We fit mapping sensors for university and city survey teams, and need a four-wheel sensor data collection rover to carry them along paths and over grass.
We are a young company, and the first three must be with users in 14 weeks.

1. About 30 a year. Parts and labour, without sensors and computer, should stay under 9,000 euros, with no tooling to pay for.
2. At most 810 mm wide, 1,300 mm long and 1,200 mm high, and 125 kg without payload.
3. It carries 20 kg of the user's own equipment on a free deck at least 280 mm long.
4. Loaded, it drives at 1.4 m/s on the level, climbs 15 degree grass slopes and turns on the spot on dry asphalt. The body clears 120 mm.
5. One charge lasts two hours on firm paths. Charging needs no opening; our chargers are for 48 V lithium packs.
6. It carries our lidar (166 mm across, 149 high, 3.75 kg, four M6 threads on a 120 mm circle), panoramic camera (2.4 kg, five M4 threads on 76 mm), inertial unit, forward camera, satellite antenna (5/8-11 thread, 151 mm across), computer and small monitor.
7. At most 15 degrees of the lidar's horizon may be hidden. The panoramic camera must see all round and upward.
8. After access to the computer, the sensors return to within 0.1 degree of heading without calibration.
9. Rain and splashes must not reach drives, battery or power electronics. Everything takes 3 g from kerbs and vans.
10. A stop button on the body halts it within 1 m. Without power it holds on the slope, yet two people can release and push it.
11. The maker is a general machine builder that cuts, forms, welds, machines, prints and assembles, with outside suppliers for castings, mouldings, profiles, coatings, circuit boards and standard drives.

**Design reasoning**

**1. Loads that size the rover**

I allow 100 kg for the rover and 20 kg for payload: 1,177 N, or 294 N a wheel.

- Slope, with 0.1 rolling resistance on grass: 1,177 × (sin 15° + 0.1 cos 15°) = 418 N. On 200 mm wheels that is 21 N m each, or 31 N m if the lower pair takes three quarters.
- Spinning on asphalt: a wheel cannot ask for more than its grip, 0.9 × 294 N × 0.2 m = 53 N m.
- Rough ground can leave the weight on two wheels, 589 N each. I size axles and bearings for that, with full side grip.

**2. Turning without steered wheels**

Steered wheels scrub less. To spin the rover, each must swing about 40 degrees. At the permitted 810 mm, wheels of 400 × 151 mm then leave about 287 mm between them for a hull, against 508 for fixed ones, and need steering drives as well. Fixed wheels, driven faster on one side, need no steering parts. The price is scrub and high torque in turns.

There is no suspension either. Soft 16 x 6-7 tyres on bought steel rims do the springing, which saves cost. One wheel can lift on rough ground.

**3. Four drives in a narrow hull**

Straight gearmotors come first to mind. At 810 mm overall width, each side offers 237 mm inside the hull. The motor with brake and encoder takes 128 and the axle's bearing space 77. That leaves 32 mm for a 40:1 reducer and coupling, which is too little. So the motors lie lengthwise on right-angle hypoid reducers.

| Per wheel | Continuous | Peak |
|---|---|---|
| Needed | 31 N m, slope | 53 N m, spin |
| Motor, 1.27 / 3.2 N m × 40 × 0.8 | 40 N m | about 100 N m |
| Reducer rating | 45 N m | 110 N m |

At 3,000 rpm the wheel turns at 75 rpm, or 1.57 m/s.

The reducer rides on the axle's keyed 19 mm end. A foot-mounted one would need alignment across welded sheet. A 6 mm aluminium arm with a rubber bush stops it turning: 100 N m / 0.14 m = 714 N at the pin.

**4. Carrying the wheel on thin sheet**

Two bearings on the side wall alone would bend 2 mm sheet out of its plane. I put one self-aligning bearing on the wall and one on a 3 mm web inside, 76 mm apart. Wall and web then take the wheel's moment as two forces in their own planes. A welded 6 mm doubler gives the outer bearing a flat seat.

The wheel's middle is 74 mm outside the outer bearing. On two wheels the moment there is 589 × 0.074 + 0.9 × 589 × 0.2 = 150 N m. The 25 mm axle sees 150,000 / 1,530 = 98 MPa, and about 100 MPa where the hub's keyway starts. C45 steel yields above 300 MPa. Fatigue at the keyway and the shoulder beside it must still be worked out.

**5. A hull that keeps water out cheaply**

A bolted profile frame with panels is quick to build, but every panel adds a joint to seal. One steel sheet with six folds makes the floor and both ends; two side walls close it with continuous welds. The mass limit allows steel, and the cost aim favours it over a welded aluminium hull. At 30 a year the hull's sheets are laser cut and folded, so there are no tools to buy.

The yellow aluminium cover sits on foam. Lip seals close the axles, a gland the one deck cable, and a membrane breather evens the pressure. The floor is 135 mm above ground.

**6. Power and stopping**

Electronics take up to 24 × 3.6 + 19 × 4.7 + 12 × 1.7 = 196 W, or 218 W through converters at 90 per cent. Firm ground asks 1,177 × 0.05 × 1.4 = 82 W at the wheels. With gears and motors at 80 per cent each, that is about 129 W from the pack. A 48 V, 20 Ah pack gives 960 / 347 = 2.8 h before turns. It sits low between two bulkheads.

Driver limits keep the peak at 2 × 40 + 6 = 86 A; the pack gives 100 A for 10 s. The stop button ramps the drivers down in 0.5 s, then a contactor opens and spring-applied brakes close. From 1.57 m/s the ramp takes 0.4 m. A key switch and a small standby battery release the brakes on a dead rover.

**7. One post beside the lidar**

The panoramic camera goes above the lidar, where nothing blocks it. Four 12 mm rods at the platform's corners, about 139 mm from the lidar's axis, would hide some 20 degrees. One steel flat, 12 × 50 mm, stands edge-on behind the lidar. Its near edge is 89 mm from the axis: 2 × atan(6 / 89) = 7.7 degrees. A 12 mm plate under the lidar's mounting plate leads the post's moment into the lidar's four screws.

The mast stands on the computer box's 4 mm lid. Two dowels, 300 mm apart, bring the lid back. Their play is 0.025 and 0.1 mm either way, so two refits can differ by 0.25 / 300 rad = 0.048 degrees.

The antenna would block the camera's upward lens on top of the mast, so it sits on two slotted rails in front. The mast hides part of its sky toward the rear; reception is to be tested.

**8. Cables**

Outside the bought units only axles and wheels turn, so no cable crosses a joint. Motor cables rise over tie bars to the drivers. The leads of the cameras and the inertial unit leave through the box's rear and one side; the lidar's cable runs outside it. Spare length of three leads lies in ducts on the lid.

**Making**

- Hull: laser-cut and folded S235, welded, then powder coated.
- Cover, computer box and lid: aluminium sheet.
- Axles, hubs, seal carriers, bumper stays and antenna stud: turned.
- Deck and mast rails: sawn slotted profile.
- Mast plates: laser cut, with located holes drilled or reamed.
- Bought: wheels, motors, reducers, bearings, seals, battery, drivers, converters, switches and sensors.

**Assembly and service**

1. Weld and coat the hull; fit tail switches, bumpers, lamps and bearings.
2. Hang each drive on its pin and push the axle in from outside.
3. Fit electronics plate, battery and looms, with the battery unplugged.
4. Fit hubs and wheels, then cover, rails and antenna.
5. Add the computer box, lid, lidar, post and panoramic camera.
6. Plug in the battery through the rear hatch and close it.

For a new battery, eight deck screws free the whole top, once its leads are unplugged through the hatch.

**Check against the brief**

| Need | Verdict |
|---|---|
| 30 a year, 9,000 euros | Not costed, so to be priced before release; folded sheet, bought wheels, four like drives and no suspension serve it |
| First three in 14 weeks | To be tested; no tooling, but bought drives set the date, so their delivery must be asked |
| Width, length, height | Met: 731, 1,162 and 1,048 mm of 810, 1,300 and 1,200 |
| 125 kg | About 100 kg estimated; to be weighed |
| 20 kg, 280 mm deck | Length met at the rails: about 308 mm, up to the stop button; missed from about 90 mm above them, where leads leave some 235 mm; load to be tested |
| 1.4 m/s | Met at 48 V: 1.57 m/s, or 1.57 × 185 / 200 = 1.45 on tyres 15 mm flatter; to be tested on a low pack |
| 15 degree slope | Torque met: 31 of 40 N m; grip to be tested |
| Spin on asphalt | To be tested; up to 53 N m against 40 continuous, so short spins only |
| 120 mm clearance | 135 mm on round tyres; to be tested loaded, as they may flatten by 15 mm at most |
| Two hours | 2.8 h estimated; to be tested |
| 48 V, closed charging | Closed charging met: capped socket in the tail; the chargers' plug, end voltage and current (the lead is for 5 A) must be asked |
| Sensor mounts | Met for lidar, panoramic camera and antenna: four M6 on 120 mm, five M4 on 76, 5/8-11 stud; the other units' hole patterns are to be confirmed |
| Lidar's view | Met: 7.7 of 15 degrees hidden |
| Panoramic view | Met: only screw heads 2.75 mm high stand beside the camera, whose lenses start about 39 mm up |
| Heading after access | 0.048 degrees from pin play; to be tested |
| Water, 3 g | To be tested |
| Stop within 1 m | 0.4 m from the ramp; to be tested |
| Hold and push | To be tested |

Weak spots still open:

- With all weight on two wheels, full grip asks 106 N m, so a spin may stall; the drivers' limit must rise from 3.2 to 3.4 N m at the motor.
- The hull has no fan, so its heat on long climbs must be worked out, and full rated power empties the pack in about half an hour.
- The standby battery may sag to about 20 V, so release of cold brakes needs a trial, and more cells if they stay shut.
- The computer box has a fan grille and other openings; it is not rainproof. It needs hoods and seals, unless the buyer will keep it out of rain; this must be asked.
- The antenna stands 127 mm ahead of the bumper and needs a guard; 138 mm of length are left for it.
- Payload covers the hatch; users have yet to say if they can lift it off for a fuse.

**To do next**

Mast leads bow over the front of the deck, the lidar's 8 mm cable furthest. Before release they must be led no more than 308 − 280 = 28 mm behind the box, so that the deck is long enough above the rails too. The panoramic camera's 5 mm cable, which leaves the box's rear, then has at most 28 − 2.5 = 25.5 mm for its bend, and the lidar's plug points to the rear as well. Still to be worked out are the bends these cables allow, where they leave, where clips hold them and how long they are. The model doesn't have this change yet.

design.py (build123d, millimetres) builds the pieces and their assembly, and ends with product, the parts list, where each made piece names the folder of its shop programs. Part 1 of 5:

FILE: design.py
"""Four-wheel skid-steer rover with lidar, panoramic camera and satellite navigator. The antenna end (-y) is the front."""
import math

from build123d import *


X, Y, Z = Vector(1, 0, 0), Vector(0, 1, 0), Vector(0, 0, 1)
BOTH = (-1, 1)
CUT = Mode.SUBTRACT

# Fasteners, by thread size
CLEAR = {3: 3.4, 4: 4.5, 5: 5.5, 6: 6.6, 8: 9, 10: 11}
PITCH = {3: 0.5, 4: 0.7, 5: 0.8, 6: 1, 8: 1.25, 10: 1.5}
CAP_HEAD = {3: (5.5, 2.5), 4: (7, 3), 5: (8.5, 4), 6: (10, 5), 8: (13, 6), 10: (16, 8)}  # across, key
BUTTON_HEAD = {3: (5.7, 1.65, 2), 4: (7.6, 2.2, 2.5), 5: (9.5, 2.75, 3), 6: (10.5, 3.3, 4)}  # across, high, key
HEXAGON = {4: (7, 2.8, 3.2, 5), 8: (13, 5.3, 6.8, 9.2), 10: (16, 6.4, 8.4, 11.4)}  # flats, bolt head, nut, nut with insert
CLINCH = {4: (7.9, 5.4), 5: (8.7, 6.4)}  # body, shank
STANDOFF_D, STANDOFF_L = 4.2, 12
COUNTERSINK = 13.44  # ISO 10642 M6
DOWEL_D, DOWEL_OUT, DOWEL_SLIP = 4, 4, 4.05  # ISO 2338, how far it stands out, and the hole that slips over it
DOWEL_PRESS = 3.98  # a through hole reamed undersize grips a dowel that hangs from it
WASHER, LOCK_WASHER = {5: (5.3, 10, 1), 6: (6.4, 12, 1.6)}, (8.7, 13.5, 2.5)  # bore, outside, thickness
RIVET_NUT_HOLE, RIVET_NUT_HEAD, RIVET_NUT_NECK, RIVET_NUT_THREAD = 9, 13, 4.5, 11.5

# Wheels
WHEELBASE, TRACK, TYRE_R = 550, 580, 200
TYRE_W, TREAD_DEPTH, TREAD_PITCHES, TREAD_START = 150, 6, 11, -4
BEAD_R, RIM_W, RIM_T = 89, 122, 2.5  # 7 inch ATV rim
STUD_CIRCLE, RIM_BORE, RIM_DISC = 90, 50, 3
CHEVRON = [(6, -32), (19, -12), (37, 3), (58, 10), (90, 14), (90, 32), (60, 31), (58, 22), (50, 21), (48, 29), (20, 15)]  # across, along
CHEVRON_NOTCH = -5
HOOK_LUG = [(6, -26), (16, -26), (21, -7), (41, 7), (61, 12), (90, 14), (90, 32), (61, 31), (47, 27), (11, 10), (6, 3)]

# Hull and cover
SHEET, BEND_R = 2, 2
HULL_X, HULL_Y = 200, 459  # half width, half length
FLOOR_Z, CHIN_Y, CHIN_Z = 135, 300, 250
DECK_Z, CREASE_Y, NOSE_ANGLE = 424, 405, 30
NOSE_L, NOSE_SWEEP, NOSE_FLAT, SKIRT = 71, 6, 100, 22
GASKET_T, GASKET_GAP, GASKET_SPACER = 2.4, 1.6, 8  # the foam is squeezed to the height of rivet nuts' heads or spacers
NOSE_FOAM, NOSE_GAP = 10, 7  # thick foam takes up the folds' scatter under nose and tail
FLANGE_W, FLANGE_Y, LIP_START, LIP_DEPTH, THICK_FOAM = 48, 400, 5, SHEET + NOSE_GAP, 6
INNER_X, FLOOR_TOP = HULL_X - SHEET, FLOOR_Z + SHEET
RIM_Z = DECK_Z - SHEET - GASKET_GAP
SLOPE = math.radians(NOSE_ANGLE)
RIM_CREASE_Y = CREASE_Y - (DECK_Z - RIM_Z) * math.tan(SLOPE / 2)
BROW_Z = RIM_Z - (HULL_Y - RIM_CREASE_Y) * math.tan(SLOPE)
WINDOW_X, WINDOW_S, WINDOW_W, WINDOW_L, WINDOW_LAP = 23, 31, 224, 48, 11  # S: down the nose from its crease
LAMP_X, LAMP_Z, LAMP_W, LAMP_H, LAMP_STUD, LAMP_LAP, LAMP_DEPTH = 146, 314, 68, 50, 36, 4, 28
PANEL_Y, PANEL_W, PANEL_L, PANEL_LAP = 215, 280, 300, 17  # the rear panel is the hatch over fuses, battery plug and deck plugs
PANEL_SCREWS = [(s * x, e * y) for x, y in ((131, 47), (131, 141), (44, 141)) for s in BOTH for e in BOTH]
PANEL_Z = DECK_Z + GASKET_GAP
PANEL_TOP = PANEL_Z + SHEET
GLAND_AT, GLAND_D, GLAND_BORE = (120, -200), 16, 9

# Stop button behind the load deck, and the fittings in the tail wall, inside the bumper's bays
STOP_Y, ISOLATOR_X, CHARGE_X, RELEASE_X, PANEL_HOLE = 386, -146, -43, 146, 22.3  # IEC 60947-5-1 22 mm holes
NECK_SEAL_T, STOP_TRAVEL, STOP_DEPTH, ISOLATOR_DEPTH, ISOLATOR_STUD, CHARGE_DEPTH, RELEASE_DEPTH = 1, 5, 47, 46, 11, 22, 30
NECK_SEAL_D, SQUEEZED, STOP_SOCKET, CAP_THREAD = 26, 0.8 * NECK_SEAL_T, (0, -17, -36), 25
WHIP_AT, WHIP_D, WHIP_PITCH, WHIP_NECK, WHIP_OUT, WHIP_L = (43, 335), 6.35, 25.4 / 36, 9, 22, 180  # 1/4-36 UNS
BREATHER_AT, BREATHER_D = (43, 295), 12

# Bumpers
TUBE_D, TUBE_WALL, TUBE_R = 20, 2, 34
BUMPER_Y, BUMPER_Z, BUMPER_H = 507, 318, 98
BUMPER_X, BUMPER_KNEE, BUMPER_SWEEP = 187, 100, 20
UPRIGHT_D, UPRIGHT_X, STAY_SPIGOT, STAY_FOOT = 18, 86, 14, 30
UPRIGHT_WALL, UPRIGHT_L = 1.5, BUMPER_H - 12  # the horns of the notches are cut back
STAY_L = BUMPER_Y - HULL_Y - 4
STAY_RING, STAY_CORD, STAY_RECESS, BOLT_SEAL = 15, 2, 1.5, (8.2, 12, 1)  # O-ring 11 x 2 in the foot, DIN 7603 ring under the bolt's head
GUSSET_T, GUSSET_L, GUSSET_TOE = 3, 27, 4  # gussets lead the upright's moment past its bolt hole
BACKING_W, BACKING_DEPTH, RIB_Z, RIB_DEPTH = 32, 22, 360, 40  # a channel behind each stay spans from the end shelf to a rib above the lamps

# Wheel drives, measured along the axle from the middle of the hull
PLATE_T, DOUBLER_CORNERS, WALL_BORE = 6, [(70, 18), (25, 40)], 52
DOUBLER_X = INNER_X - PLATE_T
BRACKET_X, BRACKET_T, BRACKET_TOP, BRACKET_END, BRACKET_BORE = 121, 3, 240, 400, 36
BRACKET_WINDOWS, BRACKET_WINDOW = (90, 178), (40, 56)
BEARING_BOLTS, BEARING_FLANGE, BEARING_MID, BEARING_H = 99, 14, 16, 35.8  # self-aligning 205 insert in an oval housing
RECESS_D, RECESS_DEPTH = 58, 5  # in the housing's back
GRUB_Z, GRUB_ANGLES = 30.8, (45, 135)
SEAL_D, SEAL_W, SEAL_SEAT = 40, 7, 7.5  # DIN 3760 25 x 40 x 7
CARRIER_D, CARRIER_L, CARRIER_SPIGOT, CARRIER_BORE, CARRIER_PLAY = 48, 12, 4.8, 36, 0.08
CARRIER_X = HULL_X + RECESS_DEPTH - CARRIER_L
REDUCER_X, REDUCER_W, REDUCER_H, REDUCER_PILOT, REDUCER_NECK, HYPOID_OFFSET, RATIO = 68, 76, 90, 50, 66, 12, 40
REDUCER_SCREWS = [(y, z) for y in (-28, 28) for z in (-36, 36)]
OUTPUT_L, OUTPUT_GRUB = 102, 46.5  # the hollow shaft, and its set screws from its middle
ARM_X, ARM_L, ARM_EYE = REDUCER_X + (REDUCER_W + PLATE_T) / 2, 140, 24  # the torque arm
BUSH_D, BUSH_L, PIN_D, PIN_SPIGOT = 30, 12, 14, 10
PIN_L = BRACKET_X - ARM_X + BUSH_L / 2 + 2
AXLE_D, AXLE_END_D, COLLAR_D, AXLE_PLAY, AXLE_CHAMFER = 25, 19, 32, 0.02, 1
AXLE_FROM, AXLE_STEP = REDUCER_X - OUTPUT_L / 2, REDUCER_X + OUTPUT_L / 2
AXLE_TO, AXLE_TAP, AXLE_DRILL, AXLE_CENTRE, INNER_CENTRE = 301, 19, 24, 9, 5
COLLAR_X = HULL_X + BEARING_H
HUB_KEY, DRIVE_KEY = (8, 7, 40), (6, 6, 50)  # DIN 6885 A; the small key passes through the bearings with the axle
KEY_SHAFT, KEY_HUB = {HUB_KEY: 4, DRIVE_KEY: 3.5}, {HUB_KEY: 3.3, DRIVE_KEY: 2.8}  # depths of the keyways
HUB_X, HUB_L, HUB_D, HUB_FLANGE_D, HUB_FLANGE_T, HUB_PILOT = 252, 50, 48, 118, 15, 49.8
HUB_FACE = TRACK / 2 - HUB_X
KEY_SEATS = {HUB_KEY: (HUB_X + HUB_L / 2, 0, AXLE_D / 2 - KEY_SHAFT[HUB_KEY]), DRIVE_KEY: (REDUCER_X, 0, AXLE_END_D / 2 - KEY_SHAFT[DRIVE_KEY])}
END_WASHER_D, END_WASHER_T = 36, 4
MOTOR_W, MOTOR_PILOT, MOTOR_SHAFT, MOTOR_CIRCLE, MOTOR_FLANGE = 60, 50, 14, 70, 7  # 60 mm servo flange
STATOR_L, BRAKE_L, ENCODER_L = 74, 30, 24
POWER_LEAD, FEEDBACK_LEAD = 95, 113  # behind the motor's flange

# Battery bay and electronics plate
BATTERY_W, BATTERY_L, BATTERY_H, PAD_T = 230, 100, 205, 3
BATTERY_Z = FLOOR_TOP + SHEET + PAD_T
BATTERY_TOP = BATTERY_Z + BATTERY_H
STRAP_W, STRAP_GAP = 30, 4  # a foam pad is squeezed between strap and battery
BATTERY_SOCKET, BATTERY_CHARGE = (-94, BATTERY_L / 2, BATTERY_H + 11), (-40, 20)
MEMBER_Y, MEMBER_FLANGE, MEMBER_SCREW_Y, MEMBER_TIE_X, MEMBER_WINDOWS = 54, 24, 68, 175, [(58, 90), (161, 44)]  # place and width of the windows
TRAY_Z, TRAY_T, TRAY_X, TRAY_Y = 262, 3, 148, 403  # the electronics plate
TRAY_TOP = TRAY_Z + TRAY_T
LUG_Y, LUG_W, LUG_SCREW_X, MEMBER_SCREW_X = 394, 30, 90, 110
TRAY_SCREWS = [(s * x, e * y) for x, y in ((MEMBER_SCREW_X, MEMBER_SCREW_Y), (LUG_SCREW_X, LUG_Y)) for e in BOTH for s in BOTH]
GROMMET_HOLE, GROMMET_BORE = 45, 38
MOTOR_WAYS = [(s * REDUCER_X, e * 107) for e in BOTH for s in BOTH]
TRAY_TIES = {  # each lane's way, and the bridges for its cable ties
    "left": (Y, [(-135, y) for y in (265, 145, 25, -95, -215, -325)]), "right": (Y, [(137, y) for y in (-90, 12, 100, 180, 245, 350)]),
    "minus": (Y, [(-88, 240)]), "front": (X, [(-55, -382), (25, -382)]), "cross": (X, [(x, -286) for x in (-106, -30, 50)]),
}
TIE_SLOT, TIE_BAR_Y, TIE_BAR_H, TIE_BAR_R, TIE_BAR_HOLES = 4.5, 150, 96, 4, [(-30, -15), (30, -15)]
POWER_TIE, FEEDBACK_TIE = (62, 18), (38, 18)
UNIT_FOOT, SOCKET_H, POST_H, LUG_T = 3, 3, 6, 1.2  # mounting flanges, sockets and terminal posts of the bought units
DRIVER_Y, DRIVER_H, DRIVER_HOLES = 230, 30, [(x, y) for x in (-75, 75) for y in (-35, 35)]
DRIVER_MOTOR, DRIVER_FEEDBACK, DRIVER_SUPPLY, DRIVER_BUS = (55, 0), (25, 0), (0, 33), (40, 33)
CONVERTERS, CONVERTER_H, CONVERTER_HOLES = [(80, -333), (0, -333), (-80, -333)], 32, [(0, -43), (0, 43)]  # 24, 19, 12 V
CONVERTER_IN, CONVERTER_OUT = (-15, -22), (15, 22)
FUSE_AT, FUSE_HOLES, FUSE_STUD, FUSE_H = (-108, 195), [(0, -33), (0, 33)], 15, 22
CONTACTOR_AT, CONTACTOR_HOLES, CONTACTOR_STUD, CONTACTOR_H = (110, 220), [(0, -27), (0, 27)], 10, 56
RECEIVER_AT, RECEIVER_HOLES, RECEIVER_H, RECEIVER_PORT, RECEIVER_AERIAL = (134, -330), [(0, -24), (0, 24)], 14, (0, 10), (0, -10)
STANDBY_AT, STANDBY_HOLES, STANDBY = (110, 130), [(0, -41), (0, 41)], (36, 72, 37)
BOARD_T, BOARD_HOLE, BOARD_EDGE, BOARD_CORNER = 1.6, 3.2, 5, 3
FUSE_BOARD_AT, FUSE_BOARD = (-20, 335), (170, 100)
FUSE_TERMINALS, FUSE_TERMINAL_H = {"J1": (66, 30), "J2": (-70, -25), "J3": (66, 6), "J4": (66, -25)}, 7
CONTROLLER_AT, CONTROLLER = (115, -205), (62, 110)
BOARD_Z = TRAY_Z + STANDOFF_L
VOLTS, DRIVER_AMPS, CONVERTER_AMPS = 48, 19, 2

# Slotted rails: 20 series, slot 6
RAIL, SLOT, SLOT_LIP, SLOT_W, SLOT_WALL, SLOT_DEPTH, RAIL_CORE = 20, 6.2, 1.6, 11, 3.45, 6.1, 4.2
CONNECTOR_SCREW = 14  # from the corner to each grub screw of a corner connector
DECK_PLATE_T, DECK_PLATE_Y = 1, 388
RAIL_FOOT = DECK_Z + DECK_PLATE_T
RAIL_Z, RAIL_TOP = RAIL_FOOT + RAIL / 2, RAIL_FOOT + RAIL
DECK_RAIL_X, DECK_RAIL_L, DECK_SCREWS = 167, 740, (-264, 75, 205, 335)  # the screws lie clear of the box, so the deck lifts off as one
DECK_NUTS = sorted(e * y for y in DECK_SCREWS for e in BOTH)  # both side walls are alike; the nuts that take no screw carry the deck under the box
DECK_STUDS, COUNTERBORE, COUNTERBORE_DEPTH = (-160, 270), 12, RAIL - SLOT_LIP  # studs hold the cover to the rails; their nuts and the screws behind the box are sunk through the hollow and bear on the lower wall
BOOM_X, BOOM_L, BOOM_END = 105, 386, -600  # the antenna rails run back under the box, which holds them down
CROSS_RAIL_L, CROSS_RAIL_Y = 115, -(DECK_RAIL_L + RAIL) / 2
STUB_L, STUB_Y = 90, {-1: -487, 1: -451}

# Antenna and front units
SHELF_W, SHELF_L, SHELF_T, SHELF_Y, SHELF_SCREW = 228, 74, 4, -566, 24
ANTENNA_Y, ANTENNA_Z, ANTENNA_D, ANTENNA_SOCKET = -569, 470, 151, (-35, -22)
STUD_D, STUD_PITCH, STUD_L, STUD_HEAD_D, STUD_HEAD_T = 15.875, 25.4 / 11, 65, 25, 5  # 5/8-11 UNC survey mount
STUD_RELIEF_D, STUD_RELIEF_L = 12.8, 4
ANTENNA_THREAD = STUD_L - SHELF_T - (ANTENNA_Z - RAIL_FOOT) + 3
TNC_D, TNC_PITCH = 11.1, 25.4 / 28  # 7/16-28 UNEF
AERIAL_AT = (-75, -567)
NAVIGATOR_W, NAVIGATOR_L, NAVIGATOR_H, NAVIGATOR_Y, NAVIGATOR_SCREW_X = 124, 130, 32, -430, 68
NAVIGATOR_PORTS, NAVIGATOR_PORT_Z, AERIAL_PORT = {"supply": -22, "data": -2, "antenna": 22}, 20, (-45, 12)
NAVIGATOR_SCREWS = [(s * NAVIGATOR_SCREW_X, y) for s in BOTH for y in (CROSS_RAIL_Y, STUB_Y[s])]
NAVIGATOR_BEZEL, NAVIGATOR_SYNC, INTERFACE_SYNC = 12, (40, 20), (-10, 17)  # y and z of the timing sockets
LIDAR_CABLE, CLIP_H = 8, 12
INTERFACE_AT, INTERFACE, INTERFACE_RELIEF, INTERFACE_LAN, INTERFACE_JACK = (-136, -365), (88, 56, 26), 22, (17, 11), 30
DUCT, DUCT_WALL, DUCT_PITCH = 31, 1.5, 13.5
FRONT_DUCT_AT, FRONT_DUCT_L = (117, -342), 130
LID_DUCTS, LID_DUCT_Y, LID_DUCT_L = (-158, -125, 125), -69, 175
MONITOR_X, MONITOR, MONITOR_GAP = -116, (230, 26, 88), 25
MONITOR_DC, MONITOR_USB, MONITOR_VGA = -92, -31, 18  # sockets along its top edge
MONITOR_SCREWS = [(x, z) for x in (-37.5, 37.5) for z in (24, 74)]

# Computer box
BOX_W, BOX_L, BOX_H, BOX_Y, BOX_FLANGE, LID_T = 416, 306, 144, -97, 22, 4
BOX_FRONT, BOX_FLOOR, LID_Z = BOX_Y - BOX_L / 2, RAIL_TOP + SHEET, RAIL_TOP + BOX_H
LID_TOP = LID_Z + LID_T
MONITOR_Y, MONITOR_Z = BOX_FRONT - MONITOR_GAP - MONITOR[1] / 2, RAIL_TOP + 1
LID_SCREW_X, LID_SCREW_Y, LID_NOTCH_Y = 195, 116, -58
LID_PINS = [(s * 150, 14 - BOX_L / 2) for s in BOTH]  # they bring the mast back to its calibrated place
BOX_SCREWS = [(s * (DECK_RAIL_X - RAIL / 2), e * 120) for e in BOTH for s in BOTH] + [(s * BOOM_X, -125) for s in BOTH]
OPENING_X, OPENING_Z, OPENING, LID_NOTCH = 69, 100, 40, (18, 28, 5)
FRONT_HOLES = [(151, 132), (-156, 132), (-195, 96)]
SIDE_WAY_Z, SIDE_CABLE, FLOOR_WAY, REAR_WAY = 40, 5.5, (80, -152), (0, 104)
REAR_CABLES = {"panorama": (0, -9, 5), "imu": (-6, 8, 3.2), "pulse": (-12, -2, 3.2), "camera": (11, 3, 3.5)}  # x, z and diameter in the rear cable entry
FAN_X, FAN_Z, FAN_W, FAN_T, FAN_PITCH, GUARD_T = -110, 60, 60, 15, 50, 1.6
COMPUTER_AT, COMPUTER, BUFFER_H = (44, -28), (174, 118, 60), 15
COMPUTER_FEET = [(x, y) for x in (-95, 95) for y in (-35, 35)]
COMPUTER_PORTS = {"lan": (-75, 36, 12, 7), "supply": (-40, 13, 10, 10), "imu": (-52, 38, 16.5, 8.5), "panorama": (-28, 38, 12.5, 11.5), "touch": (-4, 38, 16.5, 8.5),
                  "navigator": (22, 38, 16.5, 8.5), "vga": (66, 38, 31.5, 15.5), "can": (30, 14, 31.5, 15.5)}  # x, z, wide, high
SWITCH_AT, SWITCH, SWITCH_HOLES, SWITCH_PITCH = (-92, -135), (64, 100, 26), [(0, -56), (0, 56)], 18
SWITCH_JACK = -5
SUPPLY_BOARD_AT, SUPPLY_BOARD = (5, -198), (100, 56)

# Mast
MAST_Y, LIDAR_Y = -86, -92
PEDESTAL_W, PEDESTAL_L, PEDESTAL_H, PEDESTAL_FLANGE = 202, 208, 119, 22
PEDESTAL_SCREW_X, PEDESTAL_SCREWS = 88, (-72, 72)
BACK_SLOT_X, BACK_SLOTS, BACK_WAY = 72, [(30, 18), (50, 10), (63, 10), (86, 24)], (34, 38)  # height and length of each slot
SENSOR_SHELF_W, SENSOR_SHELF_L, SENSOR_SHELF_H, SENSOR_SHELF_Y, SENSOR_FOOT = 154, 84, 27, -131, 17
SENSOR_SHELF_SCREWS = [(s * 60, e * 53) for s in BOTH for e in BOTH]
SENSOR_Z = LID_TOP + SENSOR_SHELF_H
IMU_AT, IMU_HOLES = (-43, -144), [(0, -18), (-16, 22), (16, 22)]
CAMERA_AT, CAMERA_HOLES = (30, -131), [(-20, 0), (20, 0)]
IMU_PORT, CAMERA_LAN, CAMERA_PORT, LIDAR_OUTLET = (0, 29.5, 12), (10, 27, 17), (-8, 29, 12), (-45, 88, 15)
LIDAR_PLATE_T, POST_BACKING_T, POST_BACKING_W = 4, 12, 150
LIDAR_Z = LID_TOP + PEDESTAL_H + LIDAR_PLATE_T
LIDAR_D, LIDAR_H, LIDAR_BASE, LIDAR_WINDOW, LIDAR_SHOULDER, LIDAR_CROWN = 166, 148.5, 31, 81, 122.5, 150
LIDAR_CIRCLE = 120
POST_Y, POST_T, POST_W, POST_L = 22, 12, 50, 124  # the post stands edge-on behind the lidar and shades 8 degrees
POST_TAP, POST_DOWEL_DEPTH, LIDAR_ROOM = 18, 10, 4
POST_SCREWS, POST_DOWELS = [(0, e * 17) for e in BOTH], [(0, e * 7) for e in BOTH]
TONGUE_END, TONGUE_ROOT, TONGUE_TIP = POST_Y + POST_W / 2 + 2, 90, 50  # the plates reach back to the post
PLATFORM_W, PLATFORM_L, PLATFORM_Y, PLATFORM_T, STRIP_T, TOP_PLATE_T = 222, 210, -87, 12, 3, 6
PLATFORM_Z, POST_BACKING_Z = LIDAR_Z + POST_L, LIDAR_Z - LIDAR_PLATE_T - POST_BACKING_T
STRIP_Z = PLATFORM_Z + PLATFORM_T + RAIL
TOP_PLATE_Z = STRIP_Z + STRIP_T + RAIL
CORNER_X, CORNER_Y, STRIP_SCREW_X = (PLATFORM_W - RAIL) / 2, (PLATFORM_L - RAIL) / 2, 59
PANORAMA_Z = TOP_PLATE_Z + TOP_PLATE_T
PANORAMA_R, PANORAMA_H, PANORAMA_SEAMS, PANORAMA_CIRCLE, LENS_Z, LENS_D = 69, 143, (14, 118), 76, 69, 68
PANORAMA_FLAT = PANORAMA_R * math.cos(math.radians(36))
BEZEL_SCREWS, BEZEL_T = [(s * 26.5, e * 27.5) for s in BOTH for e in BOTH], 2
PANORAMA_SYNC = (16, 20)  # timing socket in its underside


# Features that many pieces share

def at(point, way):
    """The place at point whose z axis runs along way."""
    return Plane(origin=point, z_dir=way).location


def block(x0, x1, y0, y1, z0, z1, mode=Mode.ADD):
    with Locations(((x0 + x1) / 2, (y0 + y1) / 2, (z0 + z1) / 2)):
        Box(abs(x1 - x0), abs(y1 - y0), abs(z1 - z0), mode=mode)


def boss(points, way, d, length, mode=Mode.ADD):
    with Locations(*[at(p, way) for p in points]):
        Cylinder(d / 2, length, align=(Align.CENTER, Align.CENTER, Align.MIN), mode=mode)


def bore(points, way, d, depth):
    boss(points, way, d, depth, CUT)


def level(spots, z=0, about=(0, 0)):
    return [(about[0] + x, about[1] + y, z) for x, y in spots]


def circle_of(d, count, start=45):
    turns = [math.radians(start + 360 * k / count) for k in range(count)]
    return [(d / 2 * math.cos(a), d / 2 * math.sin(a)) for a in turns]


def board_holes(size):
    """Holes at the corners; a long board has two more at its middle."""
    return [(s * (size[0] / 2 - BOARD_EDGE), e * (size[1] / 2 - BOARD_EDGE)) for s in ((-1, 0, 1) if size[0] > 150 else BOTH) for e in BOTH]


def outline(plane, corners):
    """A sketch through corners (u, v) or (u, v, radius)."""
    with BuildSketch(plane) as sketch:
        with BuildLine():
            Polyline(*[c[:2] for c in corners], close=True)
        make_face()
        for u, v, radius in (c for c in corners if len(c) == 3):
            fillet(sketch.vertices().sort_by_distance((u, v, 0))[0], radius)
    return sketch.sketch


def prism(plane, corners, depth, mode=Mode.ADD):
    extrude(outline(plane, corners), amount=depth, dir=plane.z_dir, mode=mode)


def pad(plane, w, h, radius, depth, centre=(0, 0), mode=Mode.ADD):
    """A rectangle with round corners, raised from plane."""
    with BuildSketch(plane) as sketch:
        with Locations(centre):
            RectangleRounded(w, h, radius)
    extrude(sketch.sketch, amount=depth, dir=plane.z_dir, mode=mode)


def slots(plane, centres, length, width, depth, angle=0):
    with BuildSketch(plane) as sketch:
        with Locations(*centres):
            SlotOverall(length, width, rotation=angle)
    extrude(sketch.sketch, amount=depth, dir=plane.z_dir, mode=CUT)


def hexagon(flats, z, height, mode=Mode.ADD):
    prism(Plane.XY.offset(z), circle_of(flats / math.cos(math.pi / 6), 6, 0), height, mode)


def lan_socket(mouth, out):
    """IEC 60603-7 (RJ45), with its latch underneath."""
    face = Plane(origin=mouth, x_dir=Z.cross(out), z_dir=out)
    prism(face, [(6, 3.5), (-6, 3.5), (-6, -3.5), (-3, -3.5), (-3, -6.5), (3, -6.5), (3, -3.5), (6, -3.5)], -13, CUT)


def turned(corners, mode=Mode.ADD):
    """A round body about z from its half section (radius, z)."""
    revolve(outline(Plane.XZ, corners), Axis.Z, mode=mode)


def folded(plane, line, start, end, t=SHEET, radius=BEND_R):
    """Sheet bent along line, lying to its left, from start to end along the plane's normal."""
    points = [Vector(*p) for p in line]
    ways = [(b - a).normalized() for a, b in zip(points, points[1:])]
    near, far = [], []
    for p, a, b in zip(points, [ways[0], *ways], [*ways, ways[-1]]):
        q, turn = p + Z.cross(a + b) * (t / (1 + a.dot(b))), a.cross(b).Z
        bent = abs(turn) > 1e-6
        near.append((p.X, p.Y, radius + t * (turn > 0)) if bent else (p.X, p.Y))
        far.append((q.X, q.Y, radius + t * (turn < 0)) if bent else (q.X, q.Y))
    prism(plane.offset(start), near + far[::-1], end - start)


def nose_plane(below=0):
    """The sloping face of the nose, or a plane below it: the origin is on the crease, and -y runs down the slope."""
    return Plane(Pos(0, -CREASE_Y, DECK_Z) * Rot(NOSE_ANGLE, 0, 0)).offset(-below)


def down_tail(s, below):
    """y and z of a point s down the tail's slope and below its face."""
    return CREASE_Y + s * math.cos(SLOPE) - below * math.sin(SLOPE), DECK_Z - s * math.sin(SLOPE) - below * math.cos(SLOPE)


# Hull

def make_belly():
    lip = down_tail(LIP_START, LIP_DEPTH)
    half = [(CHIN_Y, FLOOR_Z), (HULL_Y, CHIN_Z), (HULL_Y, lip[1] - (HULL_Y - lip[0]) * math.tan(SLOPE)), lip]
    with BuildPart() as belly:
        folded(Plane.YZ, [(-y, z) for y, z in half[::-1]] + half, -INNER_X, INNER_X)
        for s in BOTH:
            pad(Plane.XZ.offset(HULL_Y), LAMP_W, LAMP_H, 4, -SHEET, (s * LAMP_X, LAMP_Z), CUT)
            bore([(s * LAMP_X, -HULL_Y, LAMP_Z + e * LAMP_STUD) for e in BOTH], Y, 4, SHEET)
            bore([(s * UPRIGHT_X, -HULL_Y, BUMPER_Z)], Y, CLEAR[8], 2 * HULL_Y)
        pad(nose_plane(), WINDOW_W - 2 * WINDOW_LAP, WINDOW_L - 2 * WINDOW_LAP, 4, -LIP_DEPTH - 2 * SHEET, (WINDOW_X, -WINDOW_S), CUT)
        bore([(x, HULL_Y, BUMPER_Z) for x in (ISOLATOR_X, CHARGE_X, RELEASE_X)], -Y, PANEL_HOLE, SHEET)
        for (x, z), d in ((WHIP_AT, CLEAR[6]), (BREATHER_AT, BREATHER_D + 0.3)):
            bore([(x, HULL_Y, z)], -Y, d, SHEET)
    return belly.part


def make_side_wall():
    """Its outer face is x = 0."""
    top = RIM_Z - BEND_R - SHEET
    corner = BEND_R + SHEET
    half = [(CHIN_Y, FLOOR_Z, corner), (HULL_Y, CHIN_Z, corner), (HULL_Y, BROW_Z, corner), (RIM_CREASE_Y + corner / math.tan(SLOPE), top)]
    with BuildPart() as wall:
        prism(Plane.YZ, half + [(-c[0], *c[1:]) for c in half[::-1]], -SHEET)
        folded(Plane.XZ, [(0, top - 5), (0, RIM_Z), (-FLANGE_W, RIM_Z)], -FLANGE_Y, FLANGE_Y)
        bore([(DECK_RAIL_X - HULL_X, y, RIM_Z) for y in DECK_NUTS], -Z, RIVET_NUT_HOLE, SHEET)
        for axle in (-WHEELBASE / 2, WHEELBASE / 2):
            bore([(0, axle, TYRE_R)], -X, WALL_BORE, SHEET)
            bore([(0, axle + e * BEARING_BOLTS / 2, TYRE_R) for e in BOTH], -X, CLEAR[10], SHEET)
    return wall.part


def make_cover():
    tip = (CREASE_Y + NOSE_L * math.cos(SLOPE), DECK_Z - NOSE_L * math.sin(SLOPE))
    edge, skirt_x = HULL_X + 1, HULL_X + 1 + SHEET
    with BuildPart() as cover:
        folded(Plane.YZ, [(-FLANGE_Y - 2.5, DECK_Z), (-CREASE_Y, DECK_Z), (-tip[0], tip[1])], -edge, edge)
        for s in BOTH:
            prism(nose_plane(), [(s * NOSE_FLAT, -NOSE_L), (s * skirt_x, -NOSE_L), (s * skirt_x, -NOSE_L / 2), (s * edge, -NOSE_L / 2), (s * edge, NOSE_SWEEP - NOSE_L, 4)], -SHEET, CUT)
        block(3.5 - edge, edge - 3.5, -FLANGE_Y - 2.5, -FLANGE_Y, DECK_Z - SHEET, DECK_Z)  # between the bend reliefs
        mirror(about=Plane.XZ)
        folded(Plane.XZ, [(skirt_x, DECK_Z - SKIRT), (skirt_x, DECK_Z), (-skirt_x, DECK_Z), (-skirt_x, DECK_Z - SKIRT)], -FLANGE_Y, FLANGE_Y)
        pad(nose_plane(), WINDOW_W - 2 * WINDOW_LAP, WINDOW_L - 2 * WINDOW_LAP, 4, -SHEET, (WINDOW_X, -WINDOW_S), CUT)
        pad(Plane.XY.offset(DECK_Z), PANEL_W - 2 * PANEL_LAP, PANEL_L - 2 * PANEL_LAP, 6, -SHEET, (0, PANEL_Y), CUT)
        bore(level(PANEL_SCREWS, DECK_Z, (0, PANEL_Y)), -Z, CLINCH[4][1], SHEET)
        bore([(s * DECK_RAIL_X, y, DECK_Z) for s in BOTH for y in DECK_SCREWS], -Z, CLEAR[6], SHEET)
        bore([(s * DECK_RAIL_X, y, DECK_Z) for s in BOTH for y in DECK_STUDS], -Z, 4, SHEET)
        bore([(0, STOP_Y, DECK_Z)], -Z, PANEL_HOLE, SHEET)
        bore([(*GLAND_AT, DECK_Z)], -Z, GLAND_D + 0.2, SHEET)
    return cover.part


def make_deck_plate():
    """Black wear plate under the rails, forked round the rear panel."""
    x, y, fork = HULL_X - 1, DECK_PLATE_Y, (PANEL_W / 2 + 5, PANEL_Y - PANEL_L / 2 - 5)
    half = [(x, -y, 4), (x, y, 4), (fork[0], y, 4), (*fork, 10)]
    with BuildPart() as plate:
        prism(Plane.XY, half + [(-u, v, r) for u, v, r in half[::-1]], DECK_PLATE_T)
        pad(Plane.XY, 2 * (DECK_RAIL_X - RAIL) - 10, BOX_L - 90, 10, DECK_PLATE_T, (0, BOX_Y + 35), CUT)  # under the box
        bore([(*GLAND_AT, 0)], Z, 30, DECK_PLATE_T)
        bore([(s * DECK_RAIL_X, v, 0) for s in BOTH for v in DECK_SCREWS], Z, CLEAR[6], DECK_PLATE_T)
        bore([(s * DECK_RAIL_X, v, 0) for s in BOTH for v in DECK_STUDS], Z, CLEAR[4], DECK_PLATE_T)
    return plate.part


def make_radio_window():
    with BuildPart() as window:
        pad(Plane.XY, WINDOW_W, WINDOW_L, 2, SHEET)
    return window.part


def make_lamp():
    """It lies behind the hull's front wall; its face is y = 0, and it shines toward -y."""
    with BuildPart() as lamp:
        pad(Plane.XZ, LAMP_W + 2 * LAMP_LAP, LAMP_H + 2 * LAMP_LAP, 6, -LAMP_DEPTH)
        pad(Plane.XZ, 20, 2 * LAMP_STUD + 14, 5, -UNIT_FOOT)
        pad(Plane.XZ, LAMP_W - 2, LAMP_H - 2, 4, -5, mode=CUT)
        pad(Plane.XZ, 42, 24, 2, -12, (0, 3), CUT)
        bore([(0, 0, e * LAMP_STUD) for e in BOTH], Y, CLEAR[4], UNIT_FOOT)
    return lamp.part


def make_lamp_gasket():
    with BuildPart() as gasket:
        pad(Plane.XY, LAMP_W + 2 * LAMP_LAP, LAMP_H + 2 * LAMP_LAP, 6, GASKET_T)
        pad(Plane.XY, LAMP_W, LAMP_H, 4, GASKET_T, mode=CUT)
    return gasket.part


def make_lamp_lens():
    with BuildPart() as lens:
        pad(Plane.XZ.offset(-12), 34, 14, 2, 4, (0, 5))
    return lens.part


# Bumper: its middle is the origin, and it faces -y

def bumper_line():
    """Corners of the centre line of one half of the loop."""
    back, z = (BUMPER_X - BUMPER_KNEE) * math.tan(math.radians(BUMPER_SWEEP)), BUMPER_H / 2
    return [(0, 0, z), (BUMPER_KNEE, 0, z), (BUMPER_X, back, z), (BUMPER_X, back, -z), (BUMPER_KNEE, 0, -z), (0, 0, -z)]


def make_bumper_bow():
    with BuildPart() as bow:
        with BuildLine() as path:
            FilletPolyline(*bumper_line(), radius=TUBE_R)
        with BuildSketch(Plane(origin=bumper_line()[0], z_dir=X)):
            Circle(TUBE_D / 2)
            Circle(TUBE_D / 2 - TUBE_WALL, mode=CUT)
        sweep(path=path.line)
    return bow.part


def upright(bolted):
    with BuildPart() as tube:
        Cylinder(UPRIGHT_D / 2, UPRIGHT_L)
        Cylinder(UPRIGHT_D / 2 - UPRIGHT_WALL, UPRIGHT_L, mode=CUT)
        bore([(-TUBE_D, 0, e * BUMPER_H / 2) for e in BOTH], X, TUBE_D, 2 * TUBE_D)
        if bolted:
            bore([(0, -TUBE_D, 0)], Y, STAY_SPIGOT, 2 * TUBE_D)
    return tube.part


def make_middle_upright():
    return upright(False)


def make_bolted_upright():
    return upright(True)


def stay_profile():
    """From the spigot that enters the upright down to the foot on the hull, z = 0."""
    spigot, shoulder = (STAY_SPIGOT - 0.1) / 2, BUMPER_Y - HULL_Y - UPRIGHT_D / 2
    return [(spigot - 0.3, STAY_L), (spigot, STAY_L - 0.3), (spigot, shoulder), (UPRIGHT_D / 2, shoulder), (UPRIGHT_D / 2, 10), (STAY_FOOT / 2, 4), (STAY_FOOT / 2, 0)]


def make_bumper_stay():
    with BuildPart() as stay:
        turned([(CLEAR[8] / 2, 0), (CLEAR[8] / 2, STAY_L), *stay_profile()])
        bore([(0, 0, 0)], Z, STAY_RING, STAY_RECESS)
    return stay.part


def make_stay_gusset():
    """It fills the corner between the upright, along z, and the stay, along y."""
    r, far = UPRIGHT_D / 2, UPRIGHT_D / 2 + GUSSET_L
    with BuildPart() as gusset:
        prism(Plane.YZ.offset(-GUSSET_T / 2), [(r, r + 3), (r + 3, r), (far, r), (far, r + GUSSET_TOE), (r + GUSSET_TOE, far), (r, far)], GUSSET_T)
    return gusset.part


def make_stay_ring():
    with BuildPart() as ring:
        Torus((STAY_RING - STAY_CORD) / 2, STAY_CORD / 2)
    return ring.part


# Wheel: the axle is z, the outer side is +z

def tyre_section(crown, shoulder, wall, bead):
    """Corners (radius, z) over the crown and down both walls; the arcs are drawn as narrow bands"""
    top = Edge.make_three_point_arc((shoulder[0], -shoulder[1]), (crown, 0), shoulder)
    side = Edge.make_three_point_arc(shoulder, wall, bead)
    half = [(p.X, p.Y) for p in [*(top @ (k / 6) for k in (4, 5)), *(side @ (k / 8) for k in range(9))]] + [(BEAD_R, bead[1])]
    return [(crown, 0)] + half + [(r, -z) for r, z in half[::-1]]


def make_tyre():
    half, carcass = TYRE_W / 2, TYRE_R - TREAD_DEPTH
    chevron = [(0, CHEVRON_NOTCH), *[(-u, v) for u, v in CHEVRON[::-1]], *CHEVRON]
    air = [(carcass - 6, 10), (175, 38), (155, 58), (130, half - 9), (104, RIM_W / 2 - 8), (BEAD_R - 1, RIM_W / 2 - 8)]
    hooks = [[(s * u, v) for u, v in HOOK_LUG] for s in BOTH]
    with BuildPart() as tread:
        for row in range(2 * TREAD_PITCHES):
            way = X.rotate(Axis.Z, TREAD_START + 180 * row / TREAD_PITCHES)
            for lug in hooks if row % 2 else [chevron]:
                prism(Plane(origin=way * 140, x_dir=Z, z_dir=way), lug, 70)
        turned(tyre_section(TYRE_R, (183, 48), (134, half), (104, RIM_W / 2 - 4)), Mode.INTERSECT)
    with BuildPart() as tyre:
        turned(tyre_section(carcass, (178, 44), (130, half - 3), (102, RIM_W / 2)))
        turned([(carcass - 1, -0.6), (carcass + 1, -0.6), (carcass + 1, 0.6), (carcass - 1, 0.6)])  # mould seam
        add(tread.part)
        turned(air + [(r, -z) for r, z in air[::-1]], CUT)
    return tyre.part


def make_rim():
    """Pressed steel, with a drop centre and a valve"""
    w, t, well = RIM_W / 2, RIM_T, BEAD_R - 12
    outer = [(well, 22), (BEAD_R, 34), (BEAD_R, w), (BEAD_R + 11, w), (BEAD_R + 13, w + 5)]
    inner = [(BEAD_R + 11, w + 6), (BEAD_R + 9, w + t), (BEAD_R - t, w + t), (BEAD_R - t, 35), (well - t, 23)]
    half = outer + inner
    with BuildPart() as rim:
        turned(half + [(r, -z) for r, z in half[::-1]])
        turned([(RIM_BORE / 2, 0), (well - 1, 0), (well - 1, 14), (well - 5, 14), (well - 12, RIM_DISC), (RIM_BORE / 2, RIM_DISC)])
        bore(level(circle_of(STUD_CIRCLE, 4)), Z, CLEAR[10], RIM_DISC)
        boss([(BEAD_R - 7, 0, 28)], Vector(-1, 0, 1.6), 8, 32)
    return rim.part


# Slotted rails: along x, about their middle

def rail_outline(cells):
    """Corners of the section of one or two 20 mm cells side by side."""
    h, floor = RAIL / 2, SLOT_W / 2 - (SLOT_DEPTH - SLOT_WALL)
    half = [(SLOT / 2, 0), (SLOT / 2, SLOT_LIP), (SLOT_W / 2, SLOT_LIP), (SLOT_W / 2, SLOT_WALL), (floor, SLOT_DEPTH)]
    groove = [(-u, d) for u, d in half] + half[::-1]
    corners = []
    for turn in range(4):
        long, high, mids = (cells * h, h, rail_cores(cells)) if turn % 2 == 0 else (h, cells * h, [0])
        side = [(0.6 - long, -high), *[(m + u, d - high) for m in mids for u, d in groove], (long - 0.6, -high)]
        for _ in range(turn):
            side = [(-v, u) for u, v in side]
        corners += side
    return corners


def rail_cores(cells):
    return [RAIL * (k - (cells - 1) / 2) for k in range(cells)]


def rail_hollow():
    """The hollow between the two cells of a 20 x 40 rail."""
    quarter = [(6.1, 2.85), (2.7, 6.25), (2.7, 8.2)]
    half = quarter + [(-u, v) for u, v in quarter[::-1]]
    return half + [(-u, -v) for u, v in half]


def rail(length, cells=1, holes=(), d=CLEAR[5]):
    with BuildPart() as bar:
        prism(Plane.YZ.offset(-length / 2), rail_outline(cells), length)
        bore([(-length / 2, y, 0) for y in rail_cores(cells)], X, RAIL_CORE, length)
        if cells == 2:
            prism(Plane.YZ.offset(-length / 2), rail_hollow(), length, CUT)
        if holes:
            bore([(x, 0, RAIL / 2) for x in holes], -Z, d, RAIL)
    return bar.part


def make_deck_rail():
    with BuildPart() as bar:
        add(rail(DECK_RAIL_L, 2, DECK_SCREWS, CLEAR[6]))
        bore([(x, 0, RAIL / 2) for x in DECK_STUDS], -Z, CLEAR[4], RAIL)
        bore([(x, 0, RAIL / 2) for x in DECK_SCREWS[1:] + DECK_STUDS], -Z, COUNTERBORE, COUNTERBORE_DEPTH)
    return bar.part


def make_cross_rail():
    return rail(CROSS_RAIL_L)


def make_antenna_rail():
    return rail(BOOM_L)


def make_stub_rail():
    return rail(STUB_L)


def make_platform_cross_rail():
    return rail(PLATFORM_W, holes=[s * x for s in BOTH for x in (STRIP_SCREW_X, CORNER_X)])


def make_platform_side_rail():
    return rail(PLATFORM_L, holes=[-CORNER_Y, CORNER_Y])


def make_corner_connector():
    """Hidden corner: one leg lies in the slot of the face y = 0, the other in that of the face x = 0."""
    tee = [(-0.3, -2.9), (-0.3, 2.9), (-SLOT_LIP, 2.9), (-SLOT_LIP, 4.8), (-3.6, 4.8), (-5, 3.4), (-5, -3.4), (-3.6, -4.8), (-SLOT_LIP, -4.8), (-SLOT_LIP, -2.9)]
    with BuildPart() as corner:
        prism(Plane.YZ.offset(-5), tee, 25)
        prism(Plane.XZ.offset(-0.3), tee, -22)
        block(-5, -0.3, -2, 2, -2.9, 2.9)
        bore([(CONNECTOR_SCREW, 0, 0)], -Y, 5, 6)
        bore([(0, CONNECTOR_SCREW, 0)], -X, 5, 6)
    return corner.part


def make_hammer_nut():
    """Its shoulders bear under the lips at z = 0; the slot runs along x."""
    with BuildPart() as nut:
        prism(Plane.YZ.offset(-2.9), [(-5, 0), (-5, -2.1), (-4, -3.1), (4, -3.1), (5, -2.1), (5, 0)], 5.8)
        pad(Plane.XY, 5.8, 5.8, 0.8, 1.3)
        Cylinder(2.5, 10, mode=CUT)
    return nut.part


# Antenna and the units on the front rails

def make_antenna_shelf():
    with BuildPart() as shelf:
        pad(Plane.XY, SHELF_W, SHELF_L, 10, SHELF_T)
        bore([(s * BOOM_X, e * SHELF_SCREW, 0) for s in BOTH for e in BOTH], Z, CLEAR[5], SHELF_T)
        bore([(0, ANTENNA_Y - SHELF_Y, 0)], Z, 16.5, SHELF_T)
    return shelf.part


def make_antenna_stud():
    r, neck = STUD_D / 2, STUD_RELIEF_D / 2
    with BuildPart() as stud:
        turned([(0, -STUD_HEAD_T), (STUD_HEAD_D / 2, -STUD_HEAD_T), (STUD_HEAD_D / 2, 0), (neck, 0), (neck, STUD_RELIEF_L), (r, STUD_RELIEF_L), (r, STUD_L - 1.5), (r - 1.5, STUD_L), (0, STUD_L)])
    return stud.part


def make_antenna_nut():
    with BuildPart() as nut:
        hexagon(23.8, 0, 13.9)
        turned([(STUD_D / 2, 0), (11.8, 0), (14, 1.3), (14, 12.6), (11.8, 13.9), (STUD_D / 2, 13.9)], Mode.INTERSECT)
    return nut.part


def make_antenna_base():
    r = ANTENNA_D / 2
    with BuildPart() as base:
        turned([(0, 0), (16, 0), (18, 6), (50, 6), (r - 6, 19), (r, 20), (r, 24), (0, 24)])
        bore([(0, 0, 0)], Z, STUD_D, ANTENNA_THREAD)
        boss([(*ANTENNA_SOCKET, 6)], -Z, 15, 4)
        boss([(*ANTENNA_SOCKET, 2)], -Z, TNC_D, 5)  # TNC socket, 50 ohm
    return base.part


def make_radome():
    r = ANTENNA_D / 2
    with BuildPart() as dome:
        with BuildSketch(Plane.XZ):
            with BuildLine():
                Polyline((r - 4, 31), (r - 1, 28), (r - 1, 24), (r - 4, 24), (r - 4, 28))
                RadiusArc((r - 4, 28), (0, 47), -145)
                Line((0, 47), (0, 49))
                RadiusArc((0, 49), (r - 4, 31), 152)
            make_face()
        revolve(axis=Axis.Z)
    return dome.part


def make_antenna_patches():
    """Two stacked patch discs"""
    with BuildPart() as patches:
        turned([(0, 24), (52, 24), (52, 30), (40, 30), (40, 36), (0, 36)])
    return patches.part


def make_antenna_plug():
    with BuildPart() as plug:
        turned([(0, -5.5), (TNC_D / 2, -5.5), (TNC_D / 2, 0), (7, 0), (7, -8), (3.5, -11), (2.5, -16), (0, -16)])
    return plug.part


def make_aerial():
    with BuildPart() as aerial:
        turned([(0, 0), (9, 0), (9, 5), (5, 10), (4, 16, 2), (0, 16)])
    return aerial.part


def navigator_bezel(grow, mode):
    """The band round the case's rear end."""
    w, top = NAVIGATOR_W / 2, NAVIGATOR_H
    half = [(w - 8, top - 4), (w - 8, UNIT_FOOT), (w + grow, UNIT_FOOT), (w + grow, top + grow, 6)]
    prism(Plane.XZ.offset(-NAVIGATOR_L / 2), half + [(-c[0], *c[1:]) for c in half[::-1]], NAVIGATOR_BEZEL, mode)


def make_navigator():
    w, l = NAVIGATOR_W, NAVIGATOR_L
    with BuildPart() as case:
        pad(Plane.XY.offset(UNIT_FOOT), w, l, 8, NAVIGATOR_H - UNIT_FOOT)
        chamfer(case.edges().group_by(Axis.Z)[-1], 2)
        navigator_bezel(5, CUT)
        boss([(x, l / 2, NAVIGATOR_PORT_Z) for x in NAVIGATOR_PORTS.values()], Y, 10, SOCKET_H)
        boss([(AERIAL_PORT[0], -l / 2, AERIAL_PORT[1])], -Y, 8, SOCKET_H)  # socket of the correction-data aerial
        pad(Plane.YZ.offset(-w / 2), 5.4, 4.6, 0.2, 3, NAVIGATOR_SYNC, CUT)  # JST GH 3
    return case.part


def make_navigator_bezel():
    with BuildPart() as bezel:
        navigator_bezel(0.5, Mode.ADD)
    return bezel.part


def make_navigator_foot():
    with BuildPart() as foot:
        pad(Plane.XY, 2 * NAVIGATOR_SCREW_X + 10, NAVIGATOR_L - 2, 3, UNIT_FOOT)
        bore(level(NAVIGATOR_SCREWS, 0, (0, -NAVIGATOR_Y)), Z, CLEAR[5], UNIT_FOOT)
        for s in BOTH:  # turned-up edges
            block(s * (NAVIGATOR_SCREW_X + 5), s * (NAVIGATOR_SCREW_X + 7), -45, 42, 0, 12)
    return foot.part


def make_interface_box():
    w, l, h = INTERFACE
    with BuildPart() as case:
        pad(Plane.XY, w, l, 4, h)
        fillet(case.edges().group_by(Axis.Z)[-1], 2)
        boss([(-w / 2, 0, h / 2)], -X, 10, INTERFACE_RELIEF)  # ribbed strain relief
        boss([(-w / 2 - 1 - 5 * k, 0, h / 2) for k in range(4)], -X, 13, 3)
        lan_socket((w / 2, *INTERFACE_LAN), X)
        bore([(INTERFACE_JACK, l / 2, h / 2)], -Y, 6, 9.5)  # 5.5 mm supply jack
        pad(Plane.YZ.offset(w / 2), 5.4, 4.6, 0.2, -3, INTERFACE_SYNC, CUT)  # JST GH 3
        with BuildSketch(Plane.XY.offset(h - 4)):  # seam of the lid
            RectangleRounded(w + 2, l + 2, 4)
            RectangleRounded(w - 1, l - 1, 3.5, mode=CUT)
        extrude(amount=0.6, mode=CUT)
    return case.part

def duct(length):
    """Slotted wiring duct along x."""
    h, count = DUCT / 2, int(length / DUCT_PITCH)
    with BuildPart() as trough:
        block(-length / 2, length / 2, -h, h, 0, DUCT - 6)
        block(-length / 2, length / 2, DUCT_WALL - h, h - DUCT_WALL, DUCT_WALL, DUCT, CUT)
        spots = [DUCT_PITCH * (k - (count - 1) / 2) for k in range(count)]
        slots(Plane.XZ.offset(-h), [(x, 15) for x in spots], 11, 5, DUCT, 90)
        with Locations(*[(x, 0, 23) for x in spots]):
            Box(1.2, DUCT, 8, mode=CUT)
    return trough.part


def duct_cap(length):
    h = DUCT / 2
    with BuildPart() as cap:
        block(-length / 2, length / 2, -h, h, DUCT - 6, DUCT - 1)
        block(-length / 2, length / 2, DUCT_WALL - h, h - DUCT_WALL, DUCT - 6, DUCT - 1 - DUCT_WALL, CUT)
    return cap.part


def make_front_duct():
    return duct(FRONT_DUCT_L)


def make_front_duct_cap():
    return duct_cap(FRONT_DUCT_L)


def make_lid_duct():
    return duct(LID_DUCT_L)


def make_lid_duct_cap():
    return duct_cap(LID_DUCT_L)


def make_monitor():
    w, t, h = MONITOR
    with BuildPart() as case:
        pad(Plane.XZ.offset(-t / 2), w, h, 9, t, (0, h / 2))
        chamfer(case.faces().sort_by(Axis.Y)[0].edges(), 1)
        pad(Plane.XZ.offset(t / 2), w - 6, h - 6, 6, -1, (0, h / 2), CUT)
        boss([(49 + 14 * k, 0, h) for k in range(4)], Z, 5, 1.5)  # buttons
        bore([(MONITOR_DC, 0, h), (-49, 0, h)], -Z, 6, 9)
        for x, wide, deep in ((-70, 9, 4), (MONITOR_USB, 12.4, 5), (-7, 14, 5), (MONITOR_VGA, 17, 8.4), (39, 7, 3)):
            block(x - wide / 2, x + wide / 2, -deep / 2, deep / 2, h - 9, h, CUT)
        bore([(x, t / 2, z) for x, z in MONITOR_SCREWS], -Y, 4, 10)
    return case.part


def make_monitor_glass():
    w, t, h = MONITOR
    with BuildPart() as glass:
        pad(Plane.XZ.offset(t / 2), w - 6, h - 6, 6, -1, (0, h / 2))
    return glass.part


def make_supply_plug():
    with BuildPart() as plug:
        turned([(0, -8), (3, -8), (3, 0), (5, 0), (5, 18), (3.5, 22), (3, 32), (0, 32)])
    return plug.part


def make_usb_plug():
    with BuildPart() as plug:
        block(-6.21, 6.21, -2.51, 2.51, -8, 0)
        pad(Plane.XY, 15, 8, 2, 30)
        pad(Plane.XY.offset(30), 23, 13, 6, 12, (-2, 0))  # its hook-and-loop strap
    return plug.part


def make_vga_plug():
    with BuildPart() as plug:
        block(-8.51, 8.51, -4.21, 4.21, -6, 0)
        prism(Plane.XZ.offset(-6), [(-12, 0), (12, 0), (12, 20), (7, 22), (5, 34), (-5, 34), (-7, 22), (-12, 20)], 12)
        boss([(s * 10, 0, 18) for s in BOTH], Z, 4.5, 18)  # thumbscrews
    return plug.part


# Computer box: the middle of its underside is the origin

def in_box(spots, about):
    return level(spots, 0, (about[0], about[1] - BOX_Y))


def make_box_shell():
    x, y = BOX_W / 2 - SHEET, BOX_L / 2
    with BuildPart() as shell:
        folded(Plane.YZ, [(BOX_FLANGE - y, BOX_H), (-y, BOX_H), (-y, 0), (y, 0), (y, BOX_H), (y - BOX_FLANGE, BOX_H)], -x, x)
        pad(Plane.XZ.offset(y), OPENING, OPENING, 2, -SHEET, (OPENING_X, OPENING_Z), CUT)
        bore([(u, -y, z) for u, z in FRONT_HOLES], Y, CLEAR[4], SHEET)
        bore([(MONITOR_X + u, -y, MONITOR_Z - RAIL_TOP + z) for u, z in MONITOR_SCREWS], Y, CLEAR[4], SHEET)
        bore([(FAN_X + s * FAN_PITCH / 2, y, FAN_Z + e * FAN_PITCH / 2) for s in BOTH for e in BOTH], -Y, CLEAR[4], SHEET)
        for rise, length in ((0, 54), (8, 52), (16, 42), (24, 26)):  # fan grille
            slots(Plane.XZ.offset(-y), {(FAN_X, FAN_Z + e * rise) for e in BOTH}, length, 5, SHEET)
        bore(level(BOX_SCREWS), Z, CLEAR[5], SHEET)
        bore(in_box([(0, 0)], GLAND_AT), Z, 30, SHEET)
        bore(in_box([(0, 0)], FLOOR_WAY), Z, GROMMET_HOLE, SHEET)
        bore([(REAR_WAY[0], y, REAR_WAY[1])], -Y, GROMMET_HOLE, SHEET)
        bore(level(LID_PINS[:1], BOX_H), -Z, DOWEL_SLIP, SHEET)
        slots(Plane.XY.offset(BOX_H), LID_PINS[1:], DOWEL_D + 2, DOWEL_D + 0.2, -SHEET)
        bore(in_box(COMPUTER_FEET, COMPUTER_AT), Z, CLEAR[4], SHEET)
        bore(in_box(SWITCH_HOLES, SWITCH_AT), Z, CLINCH[4][1], SHEET)
        bore(in_box(board_holes(SUPPLY_BOARD), SUPPLY_BOARD_AT), Z, STANDOFF_D, SHEET)
    return shell.part


def make_box_side():
    """Its outer face is x = 0; two tabs carry the lid's nuts."""
    tab = 13
    with BuildPart() as side:
        pad(Plane.YZ, BOX_L, BOX_H, BEND_R + SHEET, -SHEET, (0, BOX_H / 2))
        for y in (-LID_SCREW_Y, LID_SCREW_Y):
            block(-SHEET, 0, y - tab - SHEET, y + tab + SHEET, BOX_H - 6, BOX_H, CUT)
            folded(Plane.XZ, [(0, BOX_H - 8), (0, BOX_H), (-BOX_FLANGE, BOX_H)], -y - tab, -y + tab)
            bore([(LID_SCREW_X - BOX_W / 2, y, BOX_H)], -Z, CLINCH[5][1], SHEET)
        bore([(0, 0, SIDE_WAY_Z)], -X, GROMMET_HOLE, SHEET)
    return side.part


def make_box_lid():
    with BuildPart() as lid:
        pad(Plane.XY, BOX_W, BOX_L, 3, LID_T)
        for s in BOTH:
            pad(Plane.XY, 2 * LID_NOTCH[0], *LID_NOTCH[1:], LID_T, (s * BOX_W / 2, LID_NOTCH_Y), CUT)
        bore(level(LID_PINS), Z, DOWEL_PRESS, LID_T)
        bore([(s * LID_SCREW_X, e * LID_SCREW_Y, 0) for s in BOTH for e in BOTH], Z, CLEAR[5], LID_T)
        bore(in_box([(s * PEDESTAL_SCREW_X, y) for s in BOTH for y in PEDESTAL_SCREWS], (0, MAST_Y)), Z, CLEAR[5], LID_T)
        bore(in_box(SENSOR_SHELF_SCREWS, (0, SENSOR_SHELF_Y)), Z, CLINCH[4][1], LID_T)
    return lid.part


def make_notch_grommet():
    """It lines the lid's notch, whose open side is x = 0, and is slit for the cable."""
    deep, long, r = LID_NOTCH
    with BuildPart() as liner:
        prism(Plane.XY, [(0, -long / 2), (deep, -long / 2, r), (deep, long / 2, r), (0, long / 2)], LID_T)
        pad(Plane.XY, deep - 4.5, long - 4, r - 2, LID_T, (deep / 2 + 0.25, 0), CUT)
        block(0, 4, -0.5, 0.5, 0, LID_T, CUT)
    return liner.part
